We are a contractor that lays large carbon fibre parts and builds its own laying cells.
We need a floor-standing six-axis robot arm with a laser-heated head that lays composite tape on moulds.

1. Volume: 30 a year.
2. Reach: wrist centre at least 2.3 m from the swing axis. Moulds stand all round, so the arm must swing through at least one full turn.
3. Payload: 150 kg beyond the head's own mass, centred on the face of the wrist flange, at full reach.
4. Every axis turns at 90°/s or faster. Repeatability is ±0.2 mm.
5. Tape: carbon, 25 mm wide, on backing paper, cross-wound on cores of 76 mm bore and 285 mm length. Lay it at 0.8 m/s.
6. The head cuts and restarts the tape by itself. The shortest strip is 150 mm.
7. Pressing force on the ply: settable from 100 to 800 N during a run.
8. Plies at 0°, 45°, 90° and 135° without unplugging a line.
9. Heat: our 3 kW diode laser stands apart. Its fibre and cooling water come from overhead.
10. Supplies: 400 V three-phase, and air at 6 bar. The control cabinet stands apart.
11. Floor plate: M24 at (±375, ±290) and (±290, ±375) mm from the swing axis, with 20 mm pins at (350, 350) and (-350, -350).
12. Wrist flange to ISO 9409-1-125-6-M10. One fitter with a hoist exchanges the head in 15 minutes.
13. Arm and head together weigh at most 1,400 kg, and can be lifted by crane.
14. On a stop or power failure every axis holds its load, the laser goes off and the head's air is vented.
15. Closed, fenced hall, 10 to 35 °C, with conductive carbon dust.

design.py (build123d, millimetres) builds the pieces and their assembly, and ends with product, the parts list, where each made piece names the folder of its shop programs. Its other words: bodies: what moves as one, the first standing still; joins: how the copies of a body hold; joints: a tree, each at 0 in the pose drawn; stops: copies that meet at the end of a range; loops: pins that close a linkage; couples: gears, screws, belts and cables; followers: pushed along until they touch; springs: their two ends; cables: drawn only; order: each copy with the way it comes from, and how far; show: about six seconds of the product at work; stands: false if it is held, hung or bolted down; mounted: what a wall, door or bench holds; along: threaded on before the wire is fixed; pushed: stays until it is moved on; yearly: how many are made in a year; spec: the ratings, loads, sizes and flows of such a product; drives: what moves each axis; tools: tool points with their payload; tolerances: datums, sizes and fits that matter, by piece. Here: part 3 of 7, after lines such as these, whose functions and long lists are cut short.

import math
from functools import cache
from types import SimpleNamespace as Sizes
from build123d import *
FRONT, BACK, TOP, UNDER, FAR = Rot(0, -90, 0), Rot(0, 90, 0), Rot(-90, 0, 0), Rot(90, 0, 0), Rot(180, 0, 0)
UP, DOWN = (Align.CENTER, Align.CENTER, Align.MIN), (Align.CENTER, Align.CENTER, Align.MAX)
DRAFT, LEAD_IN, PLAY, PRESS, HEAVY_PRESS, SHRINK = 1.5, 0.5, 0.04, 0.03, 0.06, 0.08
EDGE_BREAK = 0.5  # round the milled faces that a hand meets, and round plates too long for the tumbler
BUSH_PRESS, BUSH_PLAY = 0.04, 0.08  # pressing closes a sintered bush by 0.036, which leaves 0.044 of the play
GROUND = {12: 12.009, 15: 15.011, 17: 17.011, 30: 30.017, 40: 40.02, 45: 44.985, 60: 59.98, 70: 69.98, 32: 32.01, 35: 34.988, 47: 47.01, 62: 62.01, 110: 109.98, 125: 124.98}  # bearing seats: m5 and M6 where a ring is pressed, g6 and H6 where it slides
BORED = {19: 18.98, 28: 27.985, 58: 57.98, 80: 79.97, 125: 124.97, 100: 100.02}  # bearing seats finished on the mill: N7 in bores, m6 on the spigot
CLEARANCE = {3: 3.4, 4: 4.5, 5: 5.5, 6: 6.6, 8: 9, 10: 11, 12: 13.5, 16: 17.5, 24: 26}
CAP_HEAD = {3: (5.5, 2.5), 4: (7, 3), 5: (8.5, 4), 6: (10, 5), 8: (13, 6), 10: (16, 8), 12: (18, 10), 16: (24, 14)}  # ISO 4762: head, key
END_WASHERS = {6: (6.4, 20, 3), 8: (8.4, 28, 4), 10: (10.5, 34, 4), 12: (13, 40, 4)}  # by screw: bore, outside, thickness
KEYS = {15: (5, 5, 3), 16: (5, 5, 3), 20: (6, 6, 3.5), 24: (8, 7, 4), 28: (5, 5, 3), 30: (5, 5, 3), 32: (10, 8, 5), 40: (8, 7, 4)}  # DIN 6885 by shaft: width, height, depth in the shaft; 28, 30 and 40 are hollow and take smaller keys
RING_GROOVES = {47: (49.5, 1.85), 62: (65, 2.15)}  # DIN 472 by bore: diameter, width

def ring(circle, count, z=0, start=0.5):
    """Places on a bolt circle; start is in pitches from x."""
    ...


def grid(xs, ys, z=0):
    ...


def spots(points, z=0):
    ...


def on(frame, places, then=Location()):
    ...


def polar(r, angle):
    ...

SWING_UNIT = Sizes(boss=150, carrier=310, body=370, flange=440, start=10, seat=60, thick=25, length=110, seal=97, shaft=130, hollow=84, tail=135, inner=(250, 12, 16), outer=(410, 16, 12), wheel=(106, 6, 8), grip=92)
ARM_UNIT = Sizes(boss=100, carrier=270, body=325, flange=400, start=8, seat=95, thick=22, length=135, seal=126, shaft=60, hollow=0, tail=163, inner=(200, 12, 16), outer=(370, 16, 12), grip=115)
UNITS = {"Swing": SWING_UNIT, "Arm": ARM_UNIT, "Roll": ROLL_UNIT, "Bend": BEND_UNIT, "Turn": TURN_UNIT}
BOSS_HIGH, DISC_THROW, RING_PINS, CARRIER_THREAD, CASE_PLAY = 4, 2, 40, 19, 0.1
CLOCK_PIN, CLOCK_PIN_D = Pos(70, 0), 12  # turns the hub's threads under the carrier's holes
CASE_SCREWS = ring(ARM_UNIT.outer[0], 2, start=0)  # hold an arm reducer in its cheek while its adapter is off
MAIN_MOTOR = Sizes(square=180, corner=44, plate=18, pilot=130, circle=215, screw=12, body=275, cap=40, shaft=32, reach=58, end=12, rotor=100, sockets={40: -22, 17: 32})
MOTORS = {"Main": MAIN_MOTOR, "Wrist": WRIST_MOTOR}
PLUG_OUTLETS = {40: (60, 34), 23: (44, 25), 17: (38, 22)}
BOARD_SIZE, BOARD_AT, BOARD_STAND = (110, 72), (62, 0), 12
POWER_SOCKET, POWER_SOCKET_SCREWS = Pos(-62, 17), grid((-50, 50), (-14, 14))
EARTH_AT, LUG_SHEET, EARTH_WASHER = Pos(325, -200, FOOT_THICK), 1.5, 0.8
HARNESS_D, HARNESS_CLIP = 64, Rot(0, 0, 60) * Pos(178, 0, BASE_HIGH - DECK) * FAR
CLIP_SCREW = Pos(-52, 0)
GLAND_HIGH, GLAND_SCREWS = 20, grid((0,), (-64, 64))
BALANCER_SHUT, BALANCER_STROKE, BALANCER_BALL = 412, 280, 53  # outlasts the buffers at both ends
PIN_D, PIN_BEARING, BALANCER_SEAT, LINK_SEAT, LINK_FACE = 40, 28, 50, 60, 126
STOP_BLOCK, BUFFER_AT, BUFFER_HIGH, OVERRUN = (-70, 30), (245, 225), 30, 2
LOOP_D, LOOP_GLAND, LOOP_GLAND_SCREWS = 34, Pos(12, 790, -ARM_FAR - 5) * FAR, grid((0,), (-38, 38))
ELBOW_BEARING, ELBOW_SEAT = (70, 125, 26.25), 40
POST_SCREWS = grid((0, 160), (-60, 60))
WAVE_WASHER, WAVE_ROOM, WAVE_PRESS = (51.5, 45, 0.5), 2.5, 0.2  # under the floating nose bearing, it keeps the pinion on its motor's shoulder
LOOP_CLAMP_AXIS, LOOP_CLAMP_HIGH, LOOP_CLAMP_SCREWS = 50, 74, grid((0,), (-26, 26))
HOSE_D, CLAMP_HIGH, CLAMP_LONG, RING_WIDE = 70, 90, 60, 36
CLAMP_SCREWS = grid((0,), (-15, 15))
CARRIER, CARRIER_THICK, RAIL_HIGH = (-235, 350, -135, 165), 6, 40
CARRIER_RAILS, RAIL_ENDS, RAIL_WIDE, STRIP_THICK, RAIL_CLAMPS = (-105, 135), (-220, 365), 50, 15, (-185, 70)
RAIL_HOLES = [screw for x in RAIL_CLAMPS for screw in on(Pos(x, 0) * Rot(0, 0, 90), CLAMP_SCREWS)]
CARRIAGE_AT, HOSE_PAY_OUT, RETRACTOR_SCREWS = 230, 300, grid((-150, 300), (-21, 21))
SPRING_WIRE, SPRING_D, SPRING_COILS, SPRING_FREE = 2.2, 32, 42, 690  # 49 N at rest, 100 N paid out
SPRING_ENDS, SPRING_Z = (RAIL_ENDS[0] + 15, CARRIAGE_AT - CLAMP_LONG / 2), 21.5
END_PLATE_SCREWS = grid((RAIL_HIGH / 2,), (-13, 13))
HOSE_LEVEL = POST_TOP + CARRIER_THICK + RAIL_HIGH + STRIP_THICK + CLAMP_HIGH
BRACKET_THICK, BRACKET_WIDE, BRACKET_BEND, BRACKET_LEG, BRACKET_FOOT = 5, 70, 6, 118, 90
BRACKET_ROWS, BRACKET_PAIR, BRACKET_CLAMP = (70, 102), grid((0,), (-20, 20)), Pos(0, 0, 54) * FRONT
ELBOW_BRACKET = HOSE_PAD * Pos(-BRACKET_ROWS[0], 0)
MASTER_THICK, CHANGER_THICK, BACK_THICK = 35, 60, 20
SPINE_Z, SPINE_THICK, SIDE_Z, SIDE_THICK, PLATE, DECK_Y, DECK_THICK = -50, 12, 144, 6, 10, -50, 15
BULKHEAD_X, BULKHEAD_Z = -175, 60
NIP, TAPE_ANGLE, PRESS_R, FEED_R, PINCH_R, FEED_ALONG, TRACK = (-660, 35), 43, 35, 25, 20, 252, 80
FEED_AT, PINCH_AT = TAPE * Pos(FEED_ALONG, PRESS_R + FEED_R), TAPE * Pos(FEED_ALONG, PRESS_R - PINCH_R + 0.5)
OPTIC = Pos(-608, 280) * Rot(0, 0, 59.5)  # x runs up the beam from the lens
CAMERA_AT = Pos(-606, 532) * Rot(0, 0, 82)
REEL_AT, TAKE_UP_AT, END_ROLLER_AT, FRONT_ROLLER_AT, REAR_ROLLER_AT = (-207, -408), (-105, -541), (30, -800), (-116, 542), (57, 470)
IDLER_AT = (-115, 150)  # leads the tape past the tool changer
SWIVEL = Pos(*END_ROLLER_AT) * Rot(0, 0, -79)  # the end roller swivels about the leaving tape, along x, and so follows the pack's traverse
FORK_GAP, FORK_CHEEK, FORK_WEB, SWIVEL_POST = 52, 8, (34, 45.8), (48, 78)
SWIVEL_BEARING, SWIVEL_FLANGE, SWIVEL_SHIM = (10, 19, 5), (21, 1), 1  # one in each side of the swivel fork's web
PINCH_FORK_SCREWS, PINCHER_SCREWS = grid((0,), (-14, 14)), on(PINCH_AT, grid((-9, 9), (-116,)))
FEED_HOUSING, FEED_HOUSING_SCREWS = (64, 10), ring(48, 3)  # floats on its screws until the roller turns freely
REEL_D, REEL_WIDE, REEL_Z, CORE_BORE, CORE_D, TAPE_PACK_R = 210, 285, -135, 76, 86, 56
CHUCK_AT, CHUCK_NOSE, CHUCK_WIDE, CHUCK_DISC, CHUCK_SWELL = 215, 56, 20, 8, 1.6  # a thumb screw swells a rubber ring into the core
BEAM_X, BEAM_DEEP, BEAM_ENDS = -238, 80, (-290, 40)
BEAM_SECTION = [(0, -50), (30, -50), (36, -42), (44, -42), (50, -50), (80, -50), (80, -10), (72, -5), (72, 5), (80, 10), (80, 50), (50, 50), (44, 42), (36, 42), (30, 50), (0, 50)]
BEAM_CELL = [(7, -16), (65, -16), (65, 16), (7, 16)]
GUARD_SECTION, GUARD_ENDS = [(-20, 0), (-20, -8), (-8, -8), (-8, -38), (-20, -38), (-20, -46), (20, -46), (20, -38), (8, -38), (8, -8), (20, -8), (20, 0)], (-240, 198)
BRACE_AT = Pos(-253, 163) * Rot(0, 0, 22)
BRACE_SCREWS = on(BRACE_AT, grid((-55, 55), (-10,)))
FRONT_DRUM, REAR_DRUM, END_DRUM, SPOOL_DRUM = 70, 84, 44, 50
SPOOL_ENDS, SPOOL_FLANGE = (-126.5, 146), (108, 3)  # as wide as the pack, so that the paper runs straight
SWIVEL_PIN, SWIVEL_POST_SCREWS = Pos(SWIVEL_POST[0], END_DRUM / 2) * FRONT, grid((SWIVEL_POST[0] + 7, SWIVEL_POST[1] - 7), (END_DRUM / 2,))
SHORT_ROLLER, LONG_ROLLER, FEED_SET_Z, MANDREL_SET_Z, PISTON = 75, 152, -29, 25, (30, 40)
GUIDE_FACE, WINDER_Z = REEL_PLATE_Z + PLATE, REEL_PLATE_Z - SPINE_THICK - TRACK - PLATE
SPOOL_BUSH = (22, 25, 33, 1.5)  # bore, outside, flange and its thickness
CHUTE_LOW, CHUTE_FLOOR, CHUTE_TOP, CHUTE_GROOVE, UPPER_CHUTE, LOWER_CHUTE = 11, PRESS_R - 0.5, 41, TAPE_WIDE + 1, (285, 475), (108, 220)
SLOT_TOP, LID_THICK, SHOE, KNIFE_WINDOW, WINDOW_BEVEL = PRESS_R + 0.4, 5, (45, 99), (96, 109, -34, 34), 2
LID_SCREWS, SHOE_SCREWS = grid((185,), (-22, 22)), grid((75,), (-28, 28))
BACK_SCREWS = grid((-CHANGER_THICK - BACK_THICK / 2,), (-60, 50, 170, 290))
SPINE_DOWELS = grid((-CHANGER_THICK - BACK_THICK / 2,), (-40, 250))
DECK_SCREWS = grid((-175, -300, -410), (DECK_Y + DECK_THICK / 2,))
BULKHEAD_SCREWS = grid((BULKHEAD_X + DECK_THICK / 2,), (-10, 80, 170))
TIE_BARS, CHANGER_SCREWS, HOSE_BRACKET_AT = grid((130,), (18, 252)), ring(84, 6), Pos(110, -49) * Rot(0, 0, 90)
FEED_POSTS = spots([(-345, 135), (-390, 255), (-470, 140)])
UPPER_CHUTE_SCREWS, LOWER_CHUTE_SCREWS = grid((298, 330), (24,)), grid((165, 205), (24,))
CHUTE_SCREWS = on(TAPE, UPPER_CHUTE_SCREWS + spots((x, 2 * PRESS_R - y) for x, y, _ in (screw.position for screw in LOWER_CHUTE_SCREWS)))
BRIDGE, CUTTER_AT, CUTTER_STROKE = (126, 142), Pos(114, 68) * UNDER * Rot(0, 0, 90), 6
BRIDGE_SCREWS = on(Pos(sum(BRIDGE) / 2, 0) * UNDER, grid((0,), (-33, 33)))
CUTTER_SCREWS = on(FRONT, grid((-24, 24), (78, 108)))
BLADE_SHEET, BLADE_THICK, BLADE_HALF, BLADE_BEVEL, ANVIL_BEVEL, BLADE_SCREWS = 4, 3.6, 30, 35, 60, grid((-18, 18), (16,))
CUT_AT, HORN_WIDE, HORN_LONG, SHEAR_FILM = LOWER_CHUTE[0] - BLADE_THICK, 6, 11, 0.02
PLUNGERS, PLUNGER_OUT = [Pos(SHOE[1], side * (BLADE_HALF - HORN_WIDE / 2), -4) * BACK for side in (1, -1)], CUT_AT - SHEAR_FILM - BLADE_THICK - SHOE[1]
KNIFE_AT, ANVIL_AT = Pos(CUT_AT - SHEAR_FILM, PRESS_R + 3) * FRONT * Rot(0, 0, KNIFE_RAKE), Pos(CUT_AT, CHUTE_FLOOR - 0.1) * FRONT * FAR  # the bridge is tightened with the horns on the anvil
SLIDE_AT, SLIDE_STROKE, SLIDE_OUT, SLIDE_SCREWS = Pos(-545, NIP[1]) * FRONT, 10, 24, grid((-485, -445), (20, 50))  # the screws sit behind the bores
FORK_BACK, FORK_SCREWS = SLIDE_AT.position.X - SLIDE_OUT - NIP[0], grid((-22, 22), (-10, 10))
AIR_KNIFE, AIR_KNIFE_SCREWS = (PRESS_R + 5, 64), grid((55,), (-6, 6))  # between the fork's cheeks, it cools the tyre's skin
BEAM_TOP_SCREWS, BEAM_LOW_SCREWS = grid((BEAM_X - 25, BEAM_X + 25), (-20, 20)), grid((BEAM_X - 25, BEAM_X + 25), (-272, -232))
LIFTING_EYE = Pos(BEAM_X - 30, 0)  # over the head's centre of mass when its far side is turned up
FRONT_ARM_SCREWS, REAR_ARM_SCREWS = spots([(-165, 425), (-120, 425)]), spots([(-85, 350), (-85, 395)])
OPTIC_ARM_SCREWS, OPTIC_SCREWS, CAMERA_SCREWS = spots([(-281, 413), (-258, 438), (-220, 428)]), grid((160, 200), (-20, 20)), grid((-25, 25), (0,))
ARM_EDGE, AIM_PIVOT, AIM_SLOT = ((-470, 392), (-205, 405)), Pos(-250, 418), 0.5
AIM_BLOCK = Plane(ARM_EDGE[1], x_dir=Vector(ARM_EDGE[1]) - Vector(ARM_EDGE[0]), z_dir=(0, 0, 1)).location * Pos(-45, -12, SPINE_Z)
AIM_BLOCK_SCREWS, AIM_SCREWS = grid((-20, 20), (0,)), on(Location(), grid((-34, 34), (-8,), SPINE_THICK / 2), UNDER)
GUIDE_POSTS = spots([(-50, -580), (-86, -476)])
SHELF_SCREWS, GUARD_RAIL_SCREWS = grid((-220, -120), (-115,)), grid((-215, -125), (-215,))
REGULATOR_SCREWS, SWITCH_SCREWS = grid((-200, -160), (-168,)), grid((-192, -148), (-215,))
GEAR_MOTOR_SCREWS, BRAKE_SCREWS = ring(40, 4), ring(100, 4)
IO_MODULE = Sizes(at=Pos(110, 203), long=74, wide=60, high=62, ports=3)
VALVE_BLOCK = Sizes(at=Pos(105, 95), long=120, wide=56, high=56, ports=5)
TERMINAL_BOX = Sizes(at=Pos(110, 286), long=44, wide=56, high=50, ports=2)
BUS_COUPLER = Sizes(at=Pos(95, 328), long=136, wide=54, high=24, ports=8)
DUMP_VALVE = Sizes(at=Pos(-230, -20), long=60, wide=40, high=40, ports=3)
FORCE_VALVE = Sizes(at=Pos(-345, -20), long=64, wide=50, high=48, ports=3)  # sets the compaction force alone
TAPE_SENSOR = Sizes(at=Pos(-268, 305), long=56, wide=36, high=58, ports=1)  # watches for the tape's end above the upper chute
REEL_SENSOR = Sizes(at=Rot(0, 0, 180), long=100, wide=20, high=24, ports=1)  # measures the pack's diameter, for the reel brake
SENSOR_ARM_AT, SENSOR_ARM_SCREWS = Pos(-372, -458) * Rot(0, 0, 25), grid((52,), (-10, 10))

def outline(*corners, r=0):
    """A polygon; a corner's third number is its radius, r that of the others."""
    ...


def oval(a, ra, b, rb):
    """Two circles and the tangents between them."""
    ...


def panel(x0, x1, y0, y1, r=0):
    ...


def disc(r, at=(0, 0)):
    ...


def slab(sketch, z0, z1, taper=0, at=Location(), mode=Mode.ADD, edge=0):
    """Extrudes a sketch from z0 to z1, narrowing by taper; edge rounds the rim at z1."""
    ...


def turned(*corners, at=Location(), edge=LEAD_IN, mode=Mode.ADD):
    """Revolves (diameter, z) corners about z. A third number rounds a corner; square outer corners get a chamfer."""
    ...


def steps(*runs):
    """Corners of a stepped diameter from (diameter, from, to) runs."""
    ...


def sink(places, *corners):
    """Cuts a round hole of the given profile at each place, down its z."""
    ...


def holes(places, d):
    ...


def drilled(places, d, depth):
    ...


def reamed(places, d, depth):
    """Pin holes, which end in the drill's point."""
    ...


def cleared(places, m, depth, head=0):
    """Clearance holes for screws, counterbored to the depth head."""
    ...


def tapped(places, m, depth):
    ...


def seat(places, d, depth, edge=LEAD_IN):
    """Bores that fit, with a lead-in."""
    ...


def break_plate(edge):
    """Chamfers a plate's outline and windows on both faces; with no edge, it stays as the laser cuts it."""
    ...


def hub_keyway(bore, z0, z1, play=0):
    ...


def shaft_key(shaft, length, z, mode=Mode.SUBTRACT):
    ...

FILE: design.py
def make_carrier_plate(edge=EDGE_BREAK):
    with BuildPart() as plate:
        slab(panel(*CARRIER, 25), 0, CARRIER_THICK)
        break_plate(edge)
        holes(POST_SCREWS, CLEARANCE[10])
        holes(on(Pos(0, CARRIER_RAILS[0]), RETRACTOR_SCREWS), CLEARANCE[5])
        holes(on(Pos(0, CARRIER_RAILS[1]), RAIL_HOLES), CLEARANCE[8])
    return plate.part


def make_carrier_rail():
    with BuildPart() as rail:
        slab(panel(*RAIL_ENDS, -RAIL_WIDE / 2, RAIL_WIDE / 2), 0, RAIL_HIGH)
        holes(RAIL_HOLES, CLEARANCE[8])
        tapped(on(Pos(RAIL_ENDS[0], 0) * FRONT, END_PLATE_SCREWS), 6, 14)
    return rail.part


def make_carrier_end_plate():
    near, far = CARRIER_RAILS
    with BuildPart() as plate:
        slab(panel(1, RAIL_HIGH + STRIP_THICK, near - 28, far + 28, 6), 0, BRACKET_THICK)
        for y in CARRIER_RAILS:
            holes(on(Pos(0, y), END_PLATE_SCREWS), CLEARANCE[6])
    return plate.part


def make_slide_strip():
    with BuildPart() as strip:
        slab(panel(*RAIL_ENDS, -RAIL_WIDE / 2 - 3, RAIL_WIDE / 2 + 3, 10), 0, STRIP_THICK)
        holes(RAIL_HOLES, CLEARANCE[8])
    return strip.part


def make_hose_bracket():
    t, r = BRACKET_THICK, BRACKET_BEND
    with BuildPart() as bracket:
        slab(outline((0, 0, r + t), (BRACKET_LEG, 0), (BRACKET_LEG, t), (t, t, r), (t, BRACKET_FOOT), (0, BRACKET_FOOT)), -BRACKET_WIDE / 2, BRACKET_WIDE / 2, at=UNDER)
        for row in BRACKET_ROWS:
            cleared(on(Pos(row, 0, t), BRACKET_PAIR), 8, t)
        for turn in (0, 90):
            cleared(on(BRACKET_CLAMP * Rot(0, 0, turn), CLAMP_SCREWS), 8, t)
    return bracket.part


# ---------------------------------------------------------------- head frame


def module_screws(module, z=0):
    return grid((0,), (8 - module.long / 2, module.long / 2 - 8), z)


def make_back_plate(edge=EDGE_BREAK):
    with BuildPart() as plate:
        slab(outline((SPINE_Z, -85), (SIDE_Z, -85, 10), (SIDE_Z, 312, 10), (SPINE_Z, 312)), 0, BACK_THICK)
        slab(panel(-25, 55, 100, 275, 15), 0, BACK_THICK, mode=Mode.SUBTRACT)  # the tape passes here
        break_plate(edge)
        holes(CHANGER_SCREWS, CLEARANCE[10])
        holes(TIE_BARS, CLEARANCE[8])
        holes(on(HOSE_BRACKET_AT, BRACKET_PAIR), 8)
        for module in (IO_MODULE, VALVE_BLOCK, TERMINAL_BOX):
            tapped(on(module.at, module_screws(module, BACK_THICK)), 5, 12)
        tapped([Pos(SPINE_Z, screw.position.Y, BACK_THICK / 2) * FRONT for screw in BACK_SCREWS], 8, 20)
        reamed([Pos(SPINE_Z, dowel.position.Y, BACK_THICK / 2) * FRONT for dowel in SPINE_DOWELS], 6, 14)
    return plate.part


def make_spine_plate(edge=EDGE_BREAK):
    with BuildPart() as plate:
        slab(outline((-CHANGER_THICK, -85), (-CHANGER_THICK, 440), (-275, 458), (-310, 387), (-365, 310), (-520, 130), (-520, 0), (-435, DECK_Y), (-175, DECK_Y), (-130, -85), r=8), 0, SPINE_THICK)
        slab(outline((-195, 402), (-112, 402), (-112, 310), r=10), 0, SPINE_THICK, mode=Mode.SUBTRACT)
        break_plate(edge)
        holes([*BACK_SCREWS, *FEED_POSTS, *SLIDE_SCREWS, Pos(*IDLER_AT)], CLEARANCE[8])
        holes(DECK_SCREWS, CLEARANCE[6])
        holes(SPINE_DOWELS, 6)
        holes([AIM_PIVOT], 8 - PLAY / 2)
        holes([*on(Pos(0, 0, -SPINE_Z) * AIM_BLOCK, AIM_BLOCK_SCREWS), *on(TAPE_SENSOR.at, module_screws(TAPE_SENSOR))], 5)
        holes([*BEAM_TOP_SCREWS, *FRONT_ARM_SCREWS, *REAR_ARM_SCREWS, *OPTIC_ARM_SCREWS], 8)
    return plate.part


def make_side_plate(edge=EDGE_BREAK):
    rear = BULKHEAD_X + DECK_THICK
    with BuildPart() as plate:
        slab(outline((rear + 2, DECK_Y), (rear + 2, 198), (-328, 130), (-312, 78), (-516, -18), (-506, DECK_Y), r=6), 0, SIDE_THICK)
        break_plate(edge)
        holes([*DECK_SCREWS, *BULKHEAD_SCREWS, *BRACE_SCREWS], CLEARANCE[6])
    return plate.part


def make_edge_brace():
    with BuildPart() as brace:
        slab(panel(-76, 76, -19, 10, 3), 0, PLATE)
        holes(on(BRACE_AT.inverse(), BRACE_SCREWS), 6)
    return brace.part


def make_deck_plate(edge=EDGE_BREAK):
    with BuildPart() as plate:
        slab(panel(-430, -108, -SIDE_Z, -SPINE_Z), 0, DECK_THICK)
        break_plate(edge)
        holes(SHELF_SCREWS, 8)
        holes(on(DUMP_VALVE.at, module_screws(DUMP_VALVE)), 5)
        holes(on(FORCE_VALVE.at, module_screws(FORCE_VALVE)), 5)
        for y, way in ((-SIDE_Z, UNDER), (-SPINE_Z, TOP)):
            tapped([Pos(screw.position.X, y, DECK_THICK / 2) * way for screw in DECK_SCREWS], 6, 16)
    return plate.part


def make_bulkhead(edge=EDGE_BREAK):
    with BuildPart() as plate:
        slab(outline((BULKHEAD_Z, DECK_Y + DECK_THICK + 1), (SIDE_Z, DECK_Y + DECK_THICK + 1), (SIDE_Z, 405, 8), (BULKHEAD_Z, 405, 8)), 0, DECK_THICK)
        break_plate(edge)
        holes(TIE_BARS, CLEARANCE[8])
        holes(on(BUS_COUPLER.at, module_screws(BUS_COUPLER)), 5)
        tapped([Pos(SIDE_Z, screw.position.Y, DECK_THICK / 2) * BACK for screw in BULKHEAD_SCREWS], 6, 16)
    return plate.part


def spacer(d, m, long=TRACK):
    with BuildPart() as bar:
        turned((0, 0), *steps((d, 0, long)), (0, long))
        tapped([FAR, Pos(0, 0, long)], m, 2.5 * m)
    return bar.part


def make_tie_bar():
    return spacer(20, 8)


def make_shelf():
    with BuildPart() as shelf:
        slab(panel(-235, -105, -240, -95, 8), 0, PLATE)
        holes([*SHELF_SCREWS, *GUARD_RAIL_SCREWS], CLEARANCE[8])
        holes(REGULATOR_SCREWS, CLEARANCE[6])
        holes(SWITCH_SCREWS, 5)
    return shelf.part


def make_guard_rail():
    with BuildPart() as rail:
        slab(outline(*GUARD_SECTION), *GUARD_ENDS, at=Plane.YZ.location)
        tapped([Pos(screw.position.X, 0) for screw in GUARD_RAIL_SCREWS], 8, 18)
    return rail.part


def make_outrigger_beam():
    with BuildPart() as beam:
        slab(outline(*BEAM_SECTION), *BEAM_ENDS, at=Plane.ZX.location)
        slab(outline(*BEAM_CELL), *BEAM_ENDS, at=Plane.ZX.location, mode=Mode.SUBTRACT)
        holes(on(Pos(-BEAM_X, 0), [*BEAM_TOP_SCREWS, *BEAM_LOW_SCREWS]), CLEARANCE[8])
    return beam.part


def make_beam_block():
    with BuildPart() as block:
        slab(panel(BEAM_X - 55, BEAM_X + 55, BEAM_ENDS[0], BEAM_ENDS[0] + 78, 6), 0, BACK_THICK)
        holes(BEAM_LOW_SCREWS, 8)
    return block.part


def make_lifting_plate():
    with BuildPart() as plate:
        slab(panel(BEAM_X - 48, BEAM_X + 48, -36, 36, 6), 0, BACK_THICK)
        cleared(on(Pos(0, 0, BACK_THICK), BEAM_TOP_SCREWS), 8, BACK_THICK, 10)
        holes([LIFTING_EYE], 10)
    return plate.part


def gear_motor_holes(place):
    holes([place], 26.5)
    holes(on(place, GEAR_MOTOR_SCREWS), CLEARANCE[4])

def make_reel_plate(edge=EDGE_BREAK):
    with BuildPart() as plate:
        slab(outline((-288, -212), (-288, -285), (-350, -406), (-320, -472), (-5, -655), (30, -595), (-90, -400), (-188, -290), (-188, -212), r=12), 0, SPINE_THICK)
        break_plate(edge)
        holes([*BEAM_LOW_SCREWS, *GUIDE_POSTS], CLEARANCE[8])
        holes([Pos(*REEL_AT)], 40.5)
        holes(on(Pos(*REEL_AT), BRAKE_SCREWS), CLEARANCE[6])
        holes([Pos(*TAKE_UP_AT)], 28)
        holes(on(SENSOR_ARM_AT, SENSOR_ARM_SCREWS), 5)
    return plate.part


def make_sensor_arm():
    with BuildPart() as arm:
        slab(outline((-10, -56), (10, -56), (10, -18), (60, -18), (60, 18), (10, 18), (10, 56), (-10, 56), r=5), 0, PLATE)
        holes(SENSOR_ARM_SCREWS, CLEARANCE[5])
        holes(module_screws(REEL_SENSOR), 5)
    return arm.part


def make_winder_plate():
    with BuildPart() as plate:
        slab(outline((-108, -452), (-68, -458), (-24, -600), (-150, -570), r=14), 0, PLATE)
        holes(GUIDE_POSTS, CLEARANCE[8])
        gear_motor_holes(Pos(*TAKE_UP_AT))
    return plate.part


def make_guide_arm(edge=EDGE_BREAK):
    with BuildPart() as arm:
        slab(outline((-100, -458, 12), (-136, -535, 30), (-100, -690, 300), (62, -884, 14), (88, -860, 14), (-58, -690, 200), (-70, -610, 10), (-28, -584, 12), (-68, -460, 12)), 0, PLATE)
        break_plate(edge)
        holes([Pos(*TAKE_UP_AT)], SPOOL_BUSH[1] + 0.2)
        holes(GUIDE_POSTS, CLEARANCE[8])
        holes(on(SWIVEL, SWIVEL_POST_SCREWS), CLEARANCE[6])
    return arm.part


def make_swivel_post():
    with BuildPart() as post:
        slab(panel(*SWIVEL_POST, END_DRUM / 2 - 10, END_DRUM / 2 + 10), GUIDE_FACE, 12)
        tapped(on(Pos(0, 0, GUIDE_FACE), SWIVEL_POST_SCREWS, FAR), 6, 18)
        tapped([SWIVEL_PIN], 8, 16)
    return post.part


def small_fork(low, high):
    """The roller's axle lies along y, the web toward +x."""
    half, out, (web, back) = FORK_GAP / 2, FORK_GAP / 2 + FORK_CHEEK, FORK_WEB
    slab(outline((-11, out, 3), (-11, half), (web, half, 5.5), (web, -half, 5.5), (-11, -half), (-11, -out, 3), (back, -out, 4), (back, out, 4)), low, high)
    cleared([Pos(0, out) * TOP], 5, 2 * out)


def make_swivel_fork():
    with BuildPart() as fork:
        small_fork(-10, END_DRUM / 2 + 14)
        drilled([Pos(FORK_WEB[1], 0, END_DRUM / 2) * BACK], BORED[SWIVEL_BEARING[1]], 12)
    return fork.part


def make_front_roller_arm():
    with BuildPart() as arm:
        slab(outline((-182, 408), (-104, 408), (-96, 562), (-130, 562), (-180, 490), r=10), 0, PLATE)
        slab(outline((-169, 452), (-115, 452), (-113, 518), (-143, 518), (-168, 485), r=8), 0, PLATE, mode=Mode.SUBTRACT)
        holes([*FRONT_ARM_SCREWS, Pos(*FRONT_ROLLER_AT)], CLEARANCE[8])
    return arm.part


def make_rear_roller_arm():
    with BuildPart() as arm:
        slab(outline((-102, 332), (70, 345), (92, 492), (30, 500), (0, 420), (-102, 412), r=12), 0, PLATE)
        holes([*REAR_ARM_SCREWS, Pos(*REAR_ROLLER_AT)], CLEARANCE[8])
    return arm.part


def make_aim_block():
    with BuildPart() as block:
        slab(panel(-42, 42, -8, 8), 0, SPINE_THICK)
        holes(AIM_BLOCK_SCREWS, CLEARANCE[5])
        drilled(AIM_SCREWS, 5, 16)
    return block.part


def make_optic_arm(edge=EDGE_BREAK):
    with BuildPart() as arm:
        slab(outline((-205, 450), (*ARM_EDGE[1], 5), ARM_EDGE[0], (-540, 392), (-628, 490), (-618, 574), (-588, 572), (-585, 505), (-500, 478), (-440, 456), r=10), 0, PLATE)
        break_plate(edge)
        holes([AIM_PIVOT], 8 + PLAY / 2)
        for screw in OPTIC_ARM_SCREWS:
            along = (screw.position - AIM_PIVOT.position).normalized().rotate(Axis.Z, 90) * AIM_SLOT
            slab(screw * oval(tuple(along)[:2], CLEARANCE[8] / 2, tuple(-along)[:2], CLEARANCE[8] / 2), 0, PLATE, mode=Mode.SUBTRACT)
        holes([*on(OPTIC, OPTIC_SCREWS), *on(CAMERA_AT, CAMERA_SCREWS)], CLEARANCE[6])
    return arm.part


# ---------------------------------------------------------------- tape path


def feed_plate():
    with BuildPart() as plate:
        slab(outline((-545, 286, 30), (-415, 300), (-371, 279), (-300, 110), (-482, 113), (-565, 138), (-596, 193), r=10), 0, PLATE)
        holes(FEED_POSTS, CLEARANCE[8])
        holes(CHUTE_SCREWS, CLEARANCE[6])
    return plate.part


def make_near_feed_plate():
    with BuildPart() as plate:
        add(feed_plate())
        holes([FEED_AT], 24)
        holes(on(FEED_AT, FEED_HOUSING_SCREWS), 5)
        holes(PINCHER_SCREWS, CLEARANCE[6])
        slab(PINCH_AT * panel(-4, 46, -42, -8, 4), 0, PLATE, mode=Mode.SUBTRACT)
    return plate.part


def make_feed_bearing_housing():
    d, thick = FEED_HOUSING
    with BuildPart() as housing:
        turned(*steps((d, 0, thick), (BORED[28], thick, 2), (24, 2, 0)))
        holes(FEED_HOUSING_SCREWS, CLEARANCE[6])
    return housing.part


def make_far_feed_plate():
    with BuildPart() as plate:
        add(feed_plate())
        gear_motor_holes(FEED_AT)
    return plate.part


def chute(ends, screws, top=CHUTE_TOP):
    with BuildPart() as body:
        slab(panel(*ends, CHUTE_LOW, top), -TRACK / 2, TRACK / 2)
        slab(panel(*ends, CHUTE_FLOOR, CHUTE_TOP), -CHUTE_GROOVE / 2, CHUTE_GROOVE / 2, mode=Mode.SUBTRACT)
        for side in (Location(), FAR):
            tapped(on(Location(), screws, side * Pos(0, 0, TRACK / 2)), 6, 12)
    return body.part


def make_upper_chute():
    return chute(UPPER_CHUTE, UPPER_CHUTE_SCREWS)


def make_lower_chute():
    with BuildPart() as body:
        add(chute(LOWER_CHUTE, LOWER_CHUTE_SCREWS, SLOT_TOP))
        cleared(on(Pos(0, CHUTE_LOW), BRIDGE_SCREWS), 6, CHUTE_TOP - CHUTE_LOW)
        tapped(on(ANVIL_AT * Pos(0, 0, BLADE_THICK), BLADE_SCREWS, FAR), 5, 10)
        tapped(on(Pos(0, SLOT_TOP) * TOP, LID_SCREWS), 5, 10)
    return body.part


def make_chute_lid():
    with BuildPart() as lid:
        slab(panel(SHOE[0], LOWER_CHUTE[1], 0.5 - TRACK / 2, TRACK / 2 - 0.5, 2), 0, LID_THICK)
        slab(panel(*KNIFE_WINDOW, 3), 0, LID_THICK, mode=Mode.SUBTRACT)
        chamfer(lid.faces().sort_by(Axis.Z)[0].inner_wires()[0].edges(), WINDOW_BEVEL)
        holes(spots((screw.position.X, screw.position.Z) for screw in BRIDGE_SCREWS), CLEARANCE[6])
        holes(LID_SCREWS + SHOE_SCREWS, CLEARANCE[5])
    return lid.part


def make_tape_shoe():
    with BuildPart() as shoe:
        slab(panel(*SHOE, -35, 35), 0, -8)
        slab(panel(*SHOE, -CHUTE_GROOVE / 2 - 1, CHUTE_GROOVE / 2 + 1), 0, -2, mode=Mode.SUBTRACT)
        holes(SHOE_SCREWS, 5)
        tapped(PLUNGERS, 4, 10)
    return shoe.part


def make_cutter_bridge():
    with BuildPart() as bridge:
        slab(panel(*BRIDGE, SLOT_TOP + LID_THICK, 120), -TRACK / 2, TRACK / 2)
        tapped(on(Pos(0, SLOT_TOP + LID_THICK), BRIDGE_SCREWS), 6, 13)
        drilled(on(Pos(BRIDGE[0], 0), CUTTER_SCREWS), 5, BRIDGE[1] - BRIDGE[0])
    return bridge.part


def shear_blade(bevel):
    with BuildPart() as blade:
        slab(outline((0, 0), (23, 0), (23, BLADE_THICK), (BLADE_THICK / math.tan(math.radians(bevel)), BLADE_THICK)), -BLADE_HALF, BLADE_HALF, at=Plane.YZ.location)
        holes(BLADE_SCREWS, CLEARANCE[5])
    return blade.part


def make_blade():
    with BuildPart() as blade:
        add(shear_blade(BLADE_BEVEL))
        for x in (-BLADE_HALF, BLADE_HALF - HORN_WIDE):
            slab(outline((x, -HORN_LONG, 2), (x + HORN_WIDE, -HORN_LONG, 2), (x + HORN_WIDE, 8), (x, 8)), 0, BLADE_THICK)
    return blade.part


def make_anvil():
    return shear_blade(ANVIL_BEVEL)


def make_pinch_fork():
    with BuildPart() as fork:
        small_fork(-12, 12)
        cleared(on(Pos(FORK_WEB[1], 0) * BACK, PINCH_FORK_SCREWS), 5, 12)
    return fork.part


def make_roller_fork():
    half, web = TRACK / 2, FORK_BACK - 15
    with BuildPart() as fork:
        slab(outline((-14, half + PLATE, 4), (-14, half), (web, half, 9), (web, -half, 9), (-14, -half), (-14, -half - PLATE, 4), (FORK_BACK, -half - PLATE, 6), (FORK_BACK, half + PLATE, 6)), -18, 18)
        cleared([Pos(0, half + PLATE) * TOP], 6, TRACK + 2 * PLATE)
        cleared(on(Pos(0, half + PLATE) * TOP, AIR_KNIFE_SCREWS), 5, TRACK + 2 * PLATE)
        cleared(on(Pos(FORK_BACK, 0) * BACK * Rot(0, 0, 90), FORK_SCREWS), 6, 15)
    return fork.part


def make_roller_axle():
    return spacer(12 - BUSH_PLAY, 6)


def make_fork_axle():
    return spacer(12 - BUSH_PLAY, 5, FORK_GAP)


def roller_core(gap):
    half = gap / 2 - 0.5
    with BuildPart() as core:
        turned(*steps((30, -half, half), (16, half, -half)))
    return core.part


def make_roller_core():
    return roller_core(TRACK)


def make_pinch_core():
    return roller_core(FORK_GAP)


def sleeve(outer, inner, z0, z1):
    with BuildPart() as tube:
        turned(*steps((outer, z0, z1), (inner, z1, z0)), edge=0)
    return tube.part


def make_compaction_tyre():
    return sleeve(2 * PRESS_R, 30, -35, 35)


def make_pinch_tyre():
    return sleeve(2 * PINCH_R, 30, -25, 25)


def make_feed_roller():
    with BuildPart() as roller:
        turned((0, -10), *steps((12, -10, -35), (2 * FEED_R, -35, 35), (16, 35, 52), (GROUND[12], 52, 60)), (0, 60))
        drilled([Pos(FEED_R, 0, FEED_SET_Z) * BACK], 6, FEED_R)
    return roller.part


def guide_roller(flange, drum, long):
    with BuildPart() as roller:
        turned(*steps((flange, 0, 6), (drum, 6, long - 6), (flange, long - 6, long), (drum * 0.7, long, long - 3), (16, long - 3, 0)))
    return roller.part


def make_front_roller():
    return guide_roller(104, FRONT_DRUM, SHORT_ROLLER)


def make_rear_roller():
    return guide_roller(98, REAR_DRUM, LONG_ROLLER)


def make_idler_roller():
    return guide_roller(58, END_DRUM, SHORT_ROLLER)


def make_end_roller():
    half = FORK_GAP / 2 - 0.5
    with BuildPart() as roller:
        turned(*steps((56, -half, 8 - half), (END_DRUM, 8 - half, half - 8), (56, half - 8, half), (12.1, half, -half)))
    return roller.part


def make_short_axle():
    return spacer(15.8, 8, SHORT_ROLLER - 2)


def make_long_axle():
    return spacer(15.8, 8, LONG_ROLLER - 2)


def make_reel_mandrel():
    end = CHUCK_AT + CHUCK_WIDE - 4
    with BuildPart() as mandrel:
        turned((0, 46), *steps((20, 46, -4), (84, -4, 0), (CORE_BORE - 1, 0, CHUCK_AT), (CHUCK_NOSE, CHUCK_AT, end)), (0, end))
        tapped([Pos(0, 0, end)], 8, 18)
        drilled([Pos(CORE_D / 2, 0, MANDREL_SET_Z) * BACK], 6, CORE_D / 2)
    return mandrel.part


def make_chuck_disc():
    with BuildPart() as plate:
        turned(*steps((CORE_BORE - 2, 0, CHUCK_DISC), (CLEARANCE[8], CHUCK_DISC, 0)))
    return plate.part


def make_reel_core():
    return sleeve(CORE_D, CORE_BORE, 0, REEL_WIDE)


def make_reel_flange():
    return sleeve(REEL_D, CORE_D + 0.2, 0, 6)


def make_take_up_spool():
    (far, near), journal, end = SPOOL_ENDS, SPOOL_BUSH[0] - 0.1, WINDER_Z + 19
    with BuildPart() as spool:
        turned((0, end + 21), *steps((12, end + 21, end), (journal, end, far), (SPOOL_DRUM, far, near), (journal, near, near + SPOOL_FLANGE[1] - 0.5)), (0, near + SPOOL_FLANGE[1] - 0.5))
        tapped([Pos(0, 0, near + SPOOL_FLANGE[1] - 0.5)], 8, 16)
        drilled([Pos(15, 0, end + 10) * BACK], 6, 15)
    return spool.part


def make_spool_flange():
    with BuildPart() as flange:
        Cylinder(SPOOL_FLANGE[0] / 2, SPOOL_FLANGE[1], align=UP)
        Hole(SPOOL_BUSH[0] / 2 + 0.05)
        holes(ring(84, 4), CLEARANCE[8])
    return flange.part


# ---------------------------------------------------------------- bought parts


def hexagon(flats, z0, z1, mode=Mode.SUBTRACT):
    slab(outline(*[polar(flats / math.sqrt(3), 60 * k) for k in range(6)]), z0, z1, mode=mode)


@cache
def make_cap_screw(m, length):
    head, key = CAP_HEAD[m]
    with BuildPart() as screw:
        turned((0, -length), *steps((m, -length, 0)), (head, 0, 0), (head, m), (0, m))
        hexagon(key, 0.45 * m, m)
    return screw.part


def make_countersunk_screw():
    with BuildPart() as screw:
        turned((0, -20), (8, -20), (8, -5), (17.9, 0), (0, 0))
        hexagon(5, -3.5, 0)
    return screw.part


@cache
def make_set_screw(m, length):
    with BuildPart() as screw:
        turned((0, -length), (m, -length), (m, 0, 0), (0, 0))
        hexagon(m / 2, -m / 2, 0)
    return screw.part


def make_spring_plunger():
    """z = 0 on its ball, which is pressed in by half of its stroke."""
    with BuildPart() as plunger:
        turned((0, -9.4), *steps((4, -9.4, -0.4)), (0, -0.4), edge=0.3)
        with Locations((0, 0, -1.25)):
            Sphere(1.25)
    return plunger.part


def make_grease_plug():
    with BuildPart() as plug:
        turned((0, -10), *steps((14, -10, 0), (19, 0, 3)), (0, 3))
        hexagon(6, -3, 3)
    return plug.part


def make_flush_plug():
    with BuildPart() as plug:
        turned((0, -10), *steps((14, -10, 0)), (0, 0))
        hexagon(7, -5, 0)
    return plug.part


def make_sealing_cap(d, wide):
    with BuildPart() as cap:
        turned((0, 0), *steps((d, 0, -wide), (d - 4, -wide, -2)), (0, -2))
    return cap.part


def make_wave_washer():
    outside, bore, sheet = WAVE_WASHER
    rise = WAVE_ROOM + WAVE_PRESS - sheet
    waves = [(polar(outside / 2 + 0.1, 45 * k)[0], rise * (k % 2)) for k in range(5)]
    with BuildPart() as washer:
        slab(outline(*waves, *((x, z + sheet) for x, z in reversed(waves))), -outside, outside, at=UNDER)
        Cylinder(outside / 2, 4 * WAVE_ROOM, mode=Mode.INTERSECT)
        Hole(bore / 2)
    return washer.part


def make_retaining_ring(bore):
    d, wide = RING_GROOVES[bore]
    with BuildPart() as clip:
        add(sleeve(d, bore - 6, 0, wide - 0.1))
        slab(panel(0, d, -6, 6), 0, wide, mode=Mode.SUBTRACT)
    return clip.part


@cache
def make_dowel(d, length):
    with BuildPart() as dowel:
        turned((0, 0), *steps((d, 0, length)), (0, length))
    return dowel.part


@cache
def make_key(shaft, length):
    wide, high, _ = KEYS[shaft]
    with BuildPart() as key:
        with BuildSketch():
            SlotOverall(length, wide)
        extrude(amount=high)
    return key.part


@cache
def make_washer(m):
    bore, outside, thick = END_WASHERS[m]
    return sleeve(outside, bore, 0, thick)


def raceway(bore, outside, wide, play=0):
    race, deep = bore + 0.32 * (outside - bore) + play, 0.1 * (outside - bore)
    return [(race, 0.25 * wide), (race - deep, 0.4 * wide), (race - deep, 0.6 * wide), (race, 0.75 * wide)]


@cache
def make_inner_ring(bore, outside, wide):
    track = raceway(bore, outside, wide)
    with BuildPart() as inner:
        turned((bore, 0), (track[0][0], 0), *track, (track[0][0], wide), (bore, wide), edge=0.3)
    return inner.part


@cache
def make_outer_ring(bore, outside, wide):
    """With its balls or rollers and shields, which stand back from the faces."""
    track, land = raceway(bore, outside, wide, 0.1)[::-1], outside - 0.3 * (outside - bore)
    with BuildPart() as outer:
        turned(*steps((outside, 0, wide), (land, wide, wide - 0.5)), (track[0][0], wide - 0.5), *track, (track[0][0], 0.5), *steps((land, 0.5, 0)), edge=0.3)
    return outer.part


def make_flanged_ring():
    with BuildPart() as outer:
        add(make_outer_ring(*SWIVEL_BEARING))
        add(sleeve(SWIVEL_FLANGE[0], SWIVEL_BEARING[1] - 1, 0, SWIVEL_FLANGE[1]))
    return outer.part


def make_taper_cup():
    with BuildPart() as cup:
        turned((103.2, 0), *steps((ELBOW_BEARING[1], 0, 21)), (115.2, 21))
    return cup.part


def make_taper_cone():
    bore, _, wide = ELBOW_BEARING
    with BuildPart() as cone:
        turned((bore, 2.25), (104.4, 2.25), (116, 22.5), (96, 24), (96, wide), (bore, wide))
    return cone.part


@cache
def make_shaft_seal(shaft, bore, wide):
    with BuildPart() as seal:
        k, back = min(1, (bore - shaft) / 16), min(2.5, wide / 3)  # slim seals have thinner walls
        turned((shaft + 4 * k, 0), *steps((bore, 0, wide), (bore - 5 * k, wide, back)), (shaft + 6 * k, back), (shaft + 6 * k, wide - 0.5), (shaft + 3 * k, wide - 0.5), (shaft - 0.4, wide - back), edge=0)
    return seal.part


def make_dust_seal():
    bore = ARM_UNIT.body - 7  # stretched onto the reducer's case
    with BuildPart() as seal:
        turned((bore, 8), (330, 8), (338, -0.5), (342, -0.5), (338, 8), (354, 8), (368, 2), (372, 2), (372, 49), (bore, 49), edge=0)  # the lip presses on the hub's face
    return seal.part


def make_buffer():
    with BuildPart() as buffer:
        turned((0, -20), *steps((10, -20, 0)), (52, 0), (50, BUFFER_HIGH, 6), (0, BUFFER_HIGH))
    return buffer.part


def make_zero_gauge():
    with BuildPart() as gauge:
        turned((0, -12), *steps((8, -12, 0), (24, 0, 14)), (0, 14))
        hexagon(6, 9, 14)
    return gauge.part


def inner_screws(unit, z=0):
    return ring(*unit.inner[:2], z)


def outer_screws(unit, z=0):
    return ring(*unit.outer[:2], z)


def main_bearings(unit):
    """Where a reducer's two main bearings begin, and their width."""
    wide = unit.length // 6
    return unit.start + wide // 2, unit.length - wide - wide // 2, wide


def disc_room(unit):
    first, second, wide = main_bearings(unit)
    return first + wide + 2, second - 2


@cache
def make_reducer_case(name):
    unit = UNITS[name]
    first, second, wide = main_bearings(unit)
    top, bore, race = unit.seat + unit.thick, unit.carrier + 0.4, unit.carrier + (unit.body - unit.carrier) // 3
    nose = steps((unit.body - CASE_PLAY, unit.start, unit.seat)) if unit.seat > unit.start else []
    with BuildPart() as case:
        turned(*nose, *steps((unit.flange, unit.seat, top), (unit.body - CASE_PLAY, top, unit.length), (bore, unit.length, unit.start)))
        turned(*steps((unit.body, unit.seal - 2, unit.seal + 2), (unit.body - 4.8, unit.seal + 2, unit.seal - 2)), edge=0, mode=Mode.SUBTRACT)
        drilled([Pos(0, 0, first + wide), Pos(0, 0, second + wide)], race, wide)
        if unit is SWING_UNIT:
            drilled(outer_screws(unit, top), unit.outer[2], unit.thick)
        else:
            cleared(on(Location(), outer_screws(unit, unit.seat), FAR), unit.outer[2], unit.thick, 0 if nose else 10)
        if unit is ARM_UNIT:
            cleared(on(Pos(0, 0, top), CASE_SCREWS), 8, unit.thick, 9)
        if unit.grip:
            low, high = disc_room(unit)
            with Locations(*ring(bore, RING_PINS, low)):
                Cylinder(5, high - low, align=UP)
    return case.part


@cache
def make_reducer_carrier(name):
    unit = UNITS[name]
    first, second, wide = main_bearings(unit)
    centre = steps((unit.hollow, 20, -BOSS_HIGH)) if unit.hollow else [(0, 20), (0, -BOSS_HIGH)]
    with BuildPart() as carrier:
        turned(*steps((unit.boss - PLAY, -BOSS_HIGH, 0), (unit.carrier, 0, first), (unit.carrier - 6, first, second + wide), (unit.carrier, second + wide, unit.length), (unit.shaft + 0.1, unit.length, 20)), *centre)
        drilled([Pos(0, 0, 26.1)], unit.shaft + 7, 6.1)
        if unit.grip:
            low, high = disc_room(unit)
            drilled([Pos(0, 0, high)], unit.carrier, high - low)
            with Locations(*inner_screws(unit, low)):
                Cylinder(13, high - low, align=UP)
            cleared(inner_screws(unit, unit.length), unit.inner[2], unit.length, unit.length - unit.grip)
            if unit is ARM_UNIT:
                turned((0, -BOSS_HIGH), (CLOCK_PIN_D - CASE_PLAY, -BOSS_HIGH), (CLOCK_PIN_D - CASE_PLAY, 0, 0), (0, 0), at=CLOCK_PIN)
        else:
            tapped(on(FAR, inner_screws(unit)), unit.inner[2], CARRIER_THREAD)
    return carrier.part


@cache
def make_reducer_input(name):
    unit = UNITS[name]
    with BuildPart() as shaft:
        turned(*steps((unit.shaft + 6, 20.05, 26), (unit.shaft, 26, unit.tail), (unit.hollow, unit.tail, 20.05)))
        if unit.hollow:
            tapped(ring(*unit.wheel[:2], unit.tail), unit.wheel[2], 16)
        elif unit is ARM_UNIT:
            seat([Pos(0, 0, unit.tail)], MAIN_MOTOR.shaft, 52)
            hub_keyway(MAIN_MOTOR.shaft, unit.tail - 52, unit.tail)
        else:
            d, long, key, m = unit.stub
            turned((0, unit.tail), (d - PLAY / 2, unit.tail, 0), (d - PLAY / 2, unit.tail + long), (0, unit.tail + long))
            shaft_key(d, key, unit.tail + 2 + key / 2)
            tapped([Pos(0, 0, unit.tail + long)], m, 2 * m)
    return shaft.part


@cache
def make_reducer_bearing(name):
    unit = UNITS[name]
    return sleeve(unit.carrier + (unit.body - unit.carrier) // 3, unit.carrier - 6 + PLAY, PLAY, main_bearings(unit)[2] - PLAY)


@cache
def make_reducer_disc(name):
    unit = UNITS[name]
    low, high = disc_room(unit)
    lobe = 360 / (RING_PINS - 1)
    with BuildPart() as wheel:
        with BuildSketch():
            with BuildLine():
                for k in range(RING_PINS - 1):
                    ThreePointArc(polar(unit.carrier / 2 - 11, k * lobe), polar(unit.carrier / 2 - 7, (k + 0.5) * lobe), polar(unit.carrier / 2 - 11, (k + 1) * lobe))
            make_face()
            Circle(unit.shaft / 2 + DISC_THROW + 0.1, mode=Mode.SUBTRACT)
            with Locations(*inner_screws(unit)):
                Circle(13 + DISC_THROW + PLAY, mode=Mode.SUBTRACT)
        extrude(amount=(high - low) / 2 - 1)
    return wheel.part


@cache
def make_o_ring(name):
    with BuildPart() as cord:
        Torus(UNITS[name].body / 2 - 0.9, 1.5)
    return cord.part


def motor_screws(motor, z=0):
    return ring(motor.circle, 4, z)


def motor_sockets(motor):
    """Power, then encoder."""
    return [Pos(x, -motor.square / 2, motor.body - 26) * UNDER for x in motor.sockets.values()]


@cache
def make_motor_stator(name):
    motor = MOTORS[name]
    half, cut, brake = motor.square / 2, motor.square / 2 - motor.corner, motor.body * 0.75
    octagon = outline((half, -cut), (half, cut), (cut, half), (-cut, half), (-half, cut), (-half, -cut), (-cut, -half), (cut, -half), r=6)
    with BuildPart() as stator:
        slab(panel(-half, half, -half, half, 14), 0, motor.plate)
        slab(octagon, motor.plate, brake, edge=2)
        slab(octagon, brake, motor.body, edge=4)
        turned((0, -4), (motor.pilot - PLAY, -4), (motor.pilot - PLAY, 0, 0), (0, 0))
        slab(panel(-cut - 10, cut + 10, -half, 20 - half, 4), motor.body - 48, motor.body - 5)
        for socket, thread in zip(motor_sockets(motor), motor.sockets):
            slab(disc(thread / 2), 0, 10, at=socket)
        sink([Location()], *steps((motor.rotor + 10, motor.body, brake), (motor.rotor + 1, brake, 30), (motor.shaft + 8.1, 30, -4)))
        cleared(motor_screws(motor, motor.plate), motor.screw, motor.plate)
    return stator.part


@cache
def make_motor_rotor(name):
    motor = MOTORS[name]
    brake = motor.body * 0.75
    with BuildPart() as rotor:
        turned((0, -motor.reach), *steps((motor.shaft, -motor.reach, -5), (motor.shaft + 8, -5, 30.1), (motor.rotor, 30.1, brake - 0.1), (motor.shaft, brake - 0.1, motor.body + 12)), (0, motor.body + 12))
        shaft_key(motor.shaft, 40, -motor.reach / 2 - 2.5, Mode.ADD)
        tapped([Pos(0, 0, -motor.reach) * FAR], motor.end, 24)
    return rotor.part


@cache
def make_motor_brake(name):
    motor = MOTORS[name]
    return sleeve(motor.rotor + 10, motor.shaft + 0.1, motor.body * 0.75, motor.body)


@cache
def make_motor_encoder(name):
    motor = MOTORS[name]
    with BuildPart() as cap:
        turned((0, 13), *steps((motor.shaft + 1, 13, 0)), (motor.square - 14, 0), (motor.square - 24, motor.cap, 10), (motor.square / 2, motor.cap), (motor.square / 2 - 4, motor.cap - 2), (0, motor.cap - 2), edge=0)
    return cap.part


def make_motor_plug(thread):
    """Angled; its cable leaves toward -y."""
    out, high = PLUG_OUTLETS[thread]
    with BuildPart() as plug:
        turned((0, 10), *steps((thread, 10, 0), (thread + 6, 0, 12), (thread + 3, 12, thread + 16)), (0, thread + 16), edge=1)
        turned((0, 0), *steps((thread - 1, 0, out - 10), (thread - 5, out - 10, out)), (0, out), at=Pos(0, 0, high) * UNDER, edge=1)
    return plug.part


def balancer_eye():
    """With the lined outer ring of its spherical plain bearing."""
    Cylinder(40, 22)
    Sphere((BALANCER_BALL + PLAY) / 2, mode=Mode.SUBTRACT)


def make_balancer_ball():  # ISO 12240-1, GE 40
    with BuildPart() as ball:
        Sphere(BALANCER_BALL / 2)
        Cylinder(BALANCER_BALL, PIN_BEARING, mode=Mode.INTERSECT)
        Hole(PIN_D / 2)
    return ball.part


def make_balancer_cylinder():
    gland, side = 68 + BALANCER_STROKE, 108
    with BuildPart() as cylinder:
        balancer_eye()
        slab(panel(30, 54, -26, 26), -10, 10)
        turned((0, 52), (90, 52, 8), (90, gland + 10, 6), *steps((30.1, gland + 10, gland), (70.1, gland, 58)), (0, 58), at=BACK)
        slab(panel(90, 170, -20, 20, 5), 38, side - 50)
        turned((0, 30), (120, 30, 35), (120, 230, 35), (0, 230), at=Pos(0, 0, side) * BACK)  # gas accumulator
        for x, d in ((90, 40), (150, 20)):  # gauge and charging valve
            turned((0, 55), *steps((14, 55, 68), (d, 68, 88)), (0, 88), at=Pos(x, 0, side) * UNDER)
    return cylinder.part


def make_balancer_rod():
    with BuildPart() as rod:
        balancer_eye()
        turned((0, 34), *steps((30, 34, BALANCER_SHUT - 68), (70, BALANCER_SHUT - 68, BALANCER_SHUT - 58)), (0, BALANCER_SHUT - 58), at=FRONT)
    return rod.part


def make_power_socket():
    with BuildPart() as socket:
        slab(panel(-56, 56, -20, 20, 4), 0, 4)
        slab(panel(-42, 42, -13, 13, 4), -25, 0)
        slab(panel(-45, 45, -19, 19, 5), 4, 28)
        slab(panel(-41, 41, -15, 15, 3), 10, 28, mode=Mode.SUBTRACT)
        holes(POWER_SOCKET_SCREWS, CLEARANCE[4])
    return socket.part


def make_round_socket():
    with BuildPart() as socket:
        turned((0, -14), *steps((14, -14, 0), (23, 0, 20), (19, 20, 8)), (0, 8))
        hexagon(24, 0, 5, Mode.ADD)
    return socket.part


def make_air_inlet():
    with BuildPart() as union:
        hexagon(17, 0, 5, Mode.ADD)
        turned((0, -14), *steps((14, -14, 0), (15, 0, 18)), (0, 18))
        holes([Location()], 8)
    return union.part


def make_earth_lug():
    with BuildPart() as lug:
        slab(oval((0, 0), 8, (18, 0), 3), 0, LUG_SHEET)
        turned((0, 12), *steps((7, 12, 24)), (0, 24), at=Pos(0, 0, 4) * BACK)
        holes([Location()], 8.4)
    return lug.part


def make_standoff():
    with BuildPart() as standoff:
        hexagon(5.5, 0, BOARD_STAND, Mode.ADD)
        Cylinder(1.5, 6, align=DOWN)
        drilled([Pos(0, 0, BOARD_STAND)], 3, 8)
    return standoff.part


def make_harness_gland():
    with BuildPart() as gland:
        slab(panel(-52, 52, -76, 76, 40), 0, GLAND_HIGH, edge=2)
        sink([Location()], (86, 0), (86, 8), (HARNESS_D, 8), (HARNESS_D, GLAND_HIGH - 4), (HARNESS_D + 8, GLAND_HIGH))
        holes(GLAND_SCREWS, CLEARANCE[8])
    return gland.part


def make_loop_gland():
    with BuildPart() as gland:
        slab(panel(-27, 27, -49, 49, 20), 0, GLAND_HIGH, edge=2)
        sink([Location()], (LOOP_D, 0), (LOOP_D, GLAND_HIGH - 4), (LOOP_D + 8, GLAND_HIGH))
        holes(LOOP_GLAND_SCREWS, CLEARANCE[8])
    return gland.part


def make_loop_clamp():
    with BuildPart() as clamp:
        slab(panel(-15, 15, -35, 35, 4), 0, LOOP_CLAMP_HIGH, edge=2)
        sink([Pos(0, 0, LOOP_CLAMP_AXIS) * BACK], (LOOP_D + 6, 15), (LOOP_D, 12), (LOOP_D, -12), (LOOP_D + 6, -15))
        cleared(on(Pos(0, 0, LOOP_CLAMP_HIGH), LOOP_CLAMP_SCREWS), 6, LOOP_CLAMP_HIGH, 6)
    return clamp.part


def make_harness_clip():
    with BuildPart() as clip:
        turned(*steps((HARNESS_D + 6, -10, 10), (HARNESS_D, 10, -10)), at=Pos(0, 0, HARNESS_D / 2 + 3.5) * TOP)
        slab(panel(CLIP_SCREW.position.X - 10, -4, -9, 9), 0, 3)
        holes([CLIP_SCREW], 8.4)
    return clip.part


def hose_collar(at=Location(), bore=HOSE_D):
    half = CLAMP_LONG / 2
    slab(panel(-22, 22, -24, 24, 5), 0, CLAMP_HIGH - 40, at=at)
    turned((bore, -half), (96, -half, 4), (120, -10, 20), (120, 10, 20), (96, half, 4), (bore, half), at=at * Pos(0, 0, CLAMP_HIGH) * TOP)


def make_hose_clamp():
    with BuildPart() as clamp:
        hose_collar()
        for lug in grid((-62, 62), (0,), CLAMP_HIGH):  # hinge and catch of the two halves
            slab(panel(-9, 9, -13, 13, 4), -12, 12, at=lug, edge=2)
        tapped(on(FAR, CLAMP_SCREWS), 8, 23)
    return clamp.part

def make_retractor_housing():
    with BuildPart() as housing:
        slab(panel(*RAIL_ENDS, -RAIL_WIDE / 2, RAIL_WIDE / 2), 0, RAIL_HIGH)
        slab(panel(SPRING_ENDS[0], SPRING_ENDS[1] + CLAMP_LONG, -17.5, 17.5), 2 * SPRING_Z - RAIL_HIGH, RAIL_HIGH, mode=Mode.SUBTRACT)
        tapped(on(Location(), RETRACTOR_SCREWS, FAR), 5, 13)
        tapped(on(Pos(RAIL_ENDS[0], 0) * FRONT, END_PLATE_SCREWS), 6, 11.5)
    return housing.part


def make_retractor_cover():
    with BuildPart() as cover:
        slab(panel(*RAIL_ENDS, -RAIL_WIDE / 2 - 3, RAIL_WIDE / 2 + 3, 10), 0, STRIP_THICK)
        slab(panel(SPRING_ENDS[1] - HOSE_PAY_OUT, SPRING_ENDS[1] + CLAMP_LONG, -10, 10), 0, STRIP_THICK, mode=Mode.SUBTRACT)
    return cover.part


def make_retractor_carriage():
    half, top = CLAMP_LONG / 2, RAIL_HIGH + STRIP_THICK + CASE_PLAY
    with BuildPart() as carriage:
        slab(panel(-half, half, -17.4, 17.4), 2 * SPRING_Z - RAIL_HIGH + CASE_PLAY, RAIL_HIGH - CASE_PLAY)
        slab(panel(-half, half, -9.8, 9.8), SPRING_Z, top)
        hose_collar(Pos(0, 0, top) * Rot(0, 0, 90))
    return carriage.part


def make_retractor_guide():
    with BuildPart() as guide:
        hose_collar(bore=HOSE_D + 6)
        turned((HOSE_D + 6, 20), (94, 20), (124, 72, 4), (106, 72, 4), (HOSE_D + 6, 40, 30), at=Pos(0, 0, CLAMP_HIGH) * TOP, edge=0)  # trumpet
    return guide.part


def make_retractor_spring():
    long = SPRING_ENDS[1] - SPRING_ENDS[0] - SPRING_WIRE
    with BuildPart() as spring:
        with BuildLine() as coil:
            Helix(long / SPRING_COILS, long, SPRING_D / 2, (0, 0, SPRING_WIRE / 2))
        with BuildSketch(Plane(coil.wire() @ 0, z_dir=coil.wire() % 0)):
            Circle(SPRING_WIRE / 2)
        sweep(path=coil.wire(), is_frenet=True)
    return spring.part


def make_hose_ring():
    half = RING_WIDE / 2
    with BuildPart() as guard:
        turned((HOSE_D, -half), (98, -half, 11), (98, half, 11), (HOSE_D, half))
    return guard.part


def make_carrier_hose():
    """The conduit's fixed length: along the far rail, and down to the clamp beside the elbow."""
    front, rear, far = RAIL_CLAMPS[0] - CLAMP_LONG / 2, RAIL_CLAMPS[1] + CLAMP_LONG / 2, -CARRIER_RAILS[1]
    clamp = (ELBOW_BRACKET * BRACKET_CLAMP * Pos(0, 0, CLAMP_HIGH)).position
    with BuildPart() as hose:
        with BuildLine() as way:
            Line((rear, HOSE_LEVEL, far), (front, HOSE_LEVEL, far))
            Bezier((front, HOSE_LEVEL, far), (front - 130, HOSE_LEVEL, far), (front - 120, 170, far), clamp + (0, 150, 0), clamp + (0, CLAMP_LONG / 2, 0))
            Line(clamp + (0, CLAMP_LONG / 2, 0), clamp - (0, CLAMP_LONG / 2, 0))
        with BuildSketch(Plane(way.wire() @ 0, z_dir=way.wire() % 0)):
            Circle(HOSE_D / 2)
            Circle(HOSE_D / 2 - 4, mode=Mode.SUBTRACT)
        sweep(path=way.wire())
    return hose.part
